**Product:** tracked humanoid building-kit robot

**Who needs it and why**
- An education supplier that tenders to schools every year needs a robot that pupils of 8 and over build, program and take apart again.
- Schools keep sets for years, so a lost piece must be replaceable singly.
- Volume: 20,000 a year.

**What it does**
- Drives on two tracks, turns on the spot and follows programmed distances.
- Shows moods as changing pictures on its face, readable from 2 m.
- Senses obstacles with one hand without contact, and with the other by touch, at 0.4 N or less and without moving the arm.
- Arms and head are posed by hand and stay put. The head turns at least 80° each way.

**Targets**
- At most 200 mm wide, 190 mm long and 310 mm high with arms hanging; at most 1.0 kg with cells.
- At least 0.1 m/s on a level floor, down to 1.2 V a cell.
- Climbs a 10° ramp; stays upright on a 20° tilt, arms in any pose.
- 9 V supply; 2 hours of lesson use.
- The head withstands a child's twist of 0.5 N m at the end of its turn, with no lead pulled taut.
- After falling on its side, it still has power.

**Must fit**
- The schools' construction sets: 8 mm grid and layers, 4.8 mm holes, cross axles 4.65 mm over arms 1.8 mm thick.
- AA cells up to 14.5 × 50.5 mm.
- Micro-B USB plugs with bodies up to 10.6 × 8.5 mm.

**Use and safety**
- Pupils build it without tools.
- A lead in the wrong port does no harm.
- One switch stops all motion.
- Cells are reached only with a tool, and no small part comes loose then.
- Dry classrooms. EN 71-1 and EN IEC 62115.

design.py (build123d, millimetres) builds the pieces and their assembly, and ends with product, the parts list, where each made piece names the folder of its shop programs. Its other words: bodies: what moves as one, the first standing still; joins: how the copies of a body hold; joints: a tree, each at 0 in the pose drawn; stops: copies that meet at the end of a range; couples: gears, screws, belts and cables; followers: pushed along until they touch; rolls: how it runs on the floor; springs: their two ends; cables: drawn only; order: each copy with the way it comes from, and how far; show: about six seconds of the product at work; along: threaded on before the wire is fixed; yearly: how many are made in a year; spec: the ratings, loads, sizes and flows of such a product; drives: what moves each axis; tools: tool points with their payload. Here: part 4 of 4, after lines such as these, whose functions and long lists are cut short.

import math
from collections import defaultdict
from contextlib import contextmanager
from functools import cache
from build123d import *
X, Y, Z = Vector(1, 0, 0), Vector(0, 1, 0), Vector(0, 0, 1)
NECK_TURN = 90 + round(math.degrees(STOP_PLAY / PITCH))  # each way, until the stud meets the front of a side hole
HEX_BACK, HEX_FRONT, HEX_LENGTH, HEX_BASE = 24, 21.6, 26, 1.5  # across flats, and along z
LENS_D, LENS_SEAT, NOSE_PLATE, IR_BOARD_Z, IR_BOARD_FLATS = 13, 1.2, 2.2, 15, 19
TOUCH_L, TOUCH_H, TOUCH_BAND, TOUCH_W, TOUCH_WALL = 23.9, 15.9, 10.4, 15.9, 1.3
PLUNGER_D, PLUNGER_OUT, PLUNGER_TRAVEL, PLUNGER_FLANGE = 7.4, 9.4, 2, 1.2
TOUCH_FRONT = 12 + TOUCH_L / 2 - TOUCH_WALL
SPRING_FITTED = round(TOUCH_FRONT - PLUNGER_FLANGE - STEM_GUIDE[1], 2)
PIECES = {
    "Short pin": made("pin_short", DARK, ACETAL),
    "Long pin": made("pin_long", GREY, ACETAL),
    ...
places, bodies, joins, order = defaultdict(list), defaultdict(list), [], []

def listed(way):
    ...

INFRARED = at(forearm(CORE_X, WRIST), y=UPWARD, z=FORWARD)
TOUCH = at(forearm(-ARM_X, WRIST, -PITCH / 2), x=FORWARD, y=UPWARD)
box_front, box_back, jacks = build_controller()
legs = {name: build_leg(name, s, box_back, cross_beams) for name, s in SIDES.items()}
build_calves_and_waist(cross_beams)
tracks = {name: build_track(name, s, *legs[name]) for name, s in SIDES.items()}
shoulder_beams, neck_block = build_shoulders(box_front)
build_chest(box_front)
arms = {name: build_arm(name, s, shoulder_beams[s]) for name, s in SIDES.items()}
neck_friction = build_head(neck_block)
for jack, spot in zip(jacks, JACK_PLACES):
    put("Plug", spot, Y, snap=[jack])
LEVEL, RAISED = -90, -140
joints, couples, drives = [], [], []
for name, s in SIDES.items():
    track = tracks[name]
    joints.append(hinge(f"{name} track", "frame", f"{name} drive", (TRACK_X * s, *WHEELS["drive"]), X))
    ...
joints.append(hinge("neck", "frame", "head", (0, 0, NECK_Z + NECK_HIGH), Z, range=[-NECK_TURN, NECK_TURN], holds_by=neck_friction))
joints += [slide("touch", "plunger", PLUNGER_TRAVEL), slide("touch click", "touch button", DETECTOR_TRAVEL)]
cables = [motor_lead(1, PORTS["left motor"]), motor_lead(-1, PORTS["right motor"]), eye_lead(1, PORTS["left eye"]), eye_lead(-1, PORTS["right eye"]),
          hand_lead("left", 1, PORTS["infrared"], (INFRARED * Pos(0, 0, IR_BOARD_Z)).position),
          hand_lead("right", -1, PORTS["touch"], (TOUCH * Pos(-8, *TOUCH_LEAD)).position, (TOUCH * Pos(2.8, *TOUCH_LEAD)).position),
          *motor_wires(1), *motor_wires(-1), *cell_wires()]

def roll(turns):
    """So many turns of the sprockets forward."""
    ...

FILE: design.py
product = {
    "name": "Tracked humanoid building-kit robot",
    "yearly": 20000,
    "pieces": PIECES,
    "bodies": bodies,
    "joins": joins,
    "joints": joints,
    "couples": couples,
    "stops": [{"joint": "touch", "at": PLUNGER_TRAVEL, "between": ["Plunger-1", "Touch cover-1"]},
              *[{"joint": "neck", "at": NECK_TURN * way, "between": ["Neck beam-1", neck_block]} for way in (1, -1)]],
    "followers": [{"joint": "touch click", "between": ["Touch button-1", "Plunger-1"], "toward": -1}],
    "drives": drives,
    "tools": [{"on": "Infrared lens-1", "at": listed((INFRARED * Pos(0, 0, HEX_LENGTH + NOSE_PLATE)).position), "payload_kg": 0},
              {"on": "Plunger-1", "at": listed((TOUCH * Pos(TOUCH_FRONT + TOUCH_WALL + PLUNGER_OUT)).position), "payload_kg": 0}],
    "rolls": {"along": listed(-Y), "wheels": [[f"{name} track", track["sprocket"]] for name, track in tracks.items()], "driven_by": "left track"},
    "springs": [{"copy": "Plunger spring-1", "from": ["right forearm", listed((TOUCH * Pos(TOUCH_FRONT - PLUNGER_FLANGE - SPRING_FITTED)).position)],
                 "to": ["plunger", listed((TOUCH * Pos(TOUCH_FRONT - PLUNGER_FLANGE)).position)]}],
    "cables": cables,
    "order": order,
    # Only the tracks are driven: arms and head are posed by hand, and the plunger is pressed by what it meets.
    "show": [{"light": True, "seconds": 0.4},
             {"move": roll(1.5), "seconds": 1.5},
             {"move": {"neck": 45}, "seconds": 0.7},
             {"move": {"left shoulder": RAISED, "right shoulder": LEVEL, "left elbow": -10, "right elbow": 53, "neck": -45}, "seconds": 1.2},
             {"move": {"touch": PLUNGER_TRAVEL, "neck": 0}, "seconds": 0.5},
             {"move": {**roll(0), "touch": 0, "left shoulder": 0, "right shoulder": 0, "left elbow": 0, "right elbow": 0}, "seconds": 1.8}],
    "spec": {"grams": 890, "size": [174, 164, 275], "volts": 9, "run_hours": 2},
}
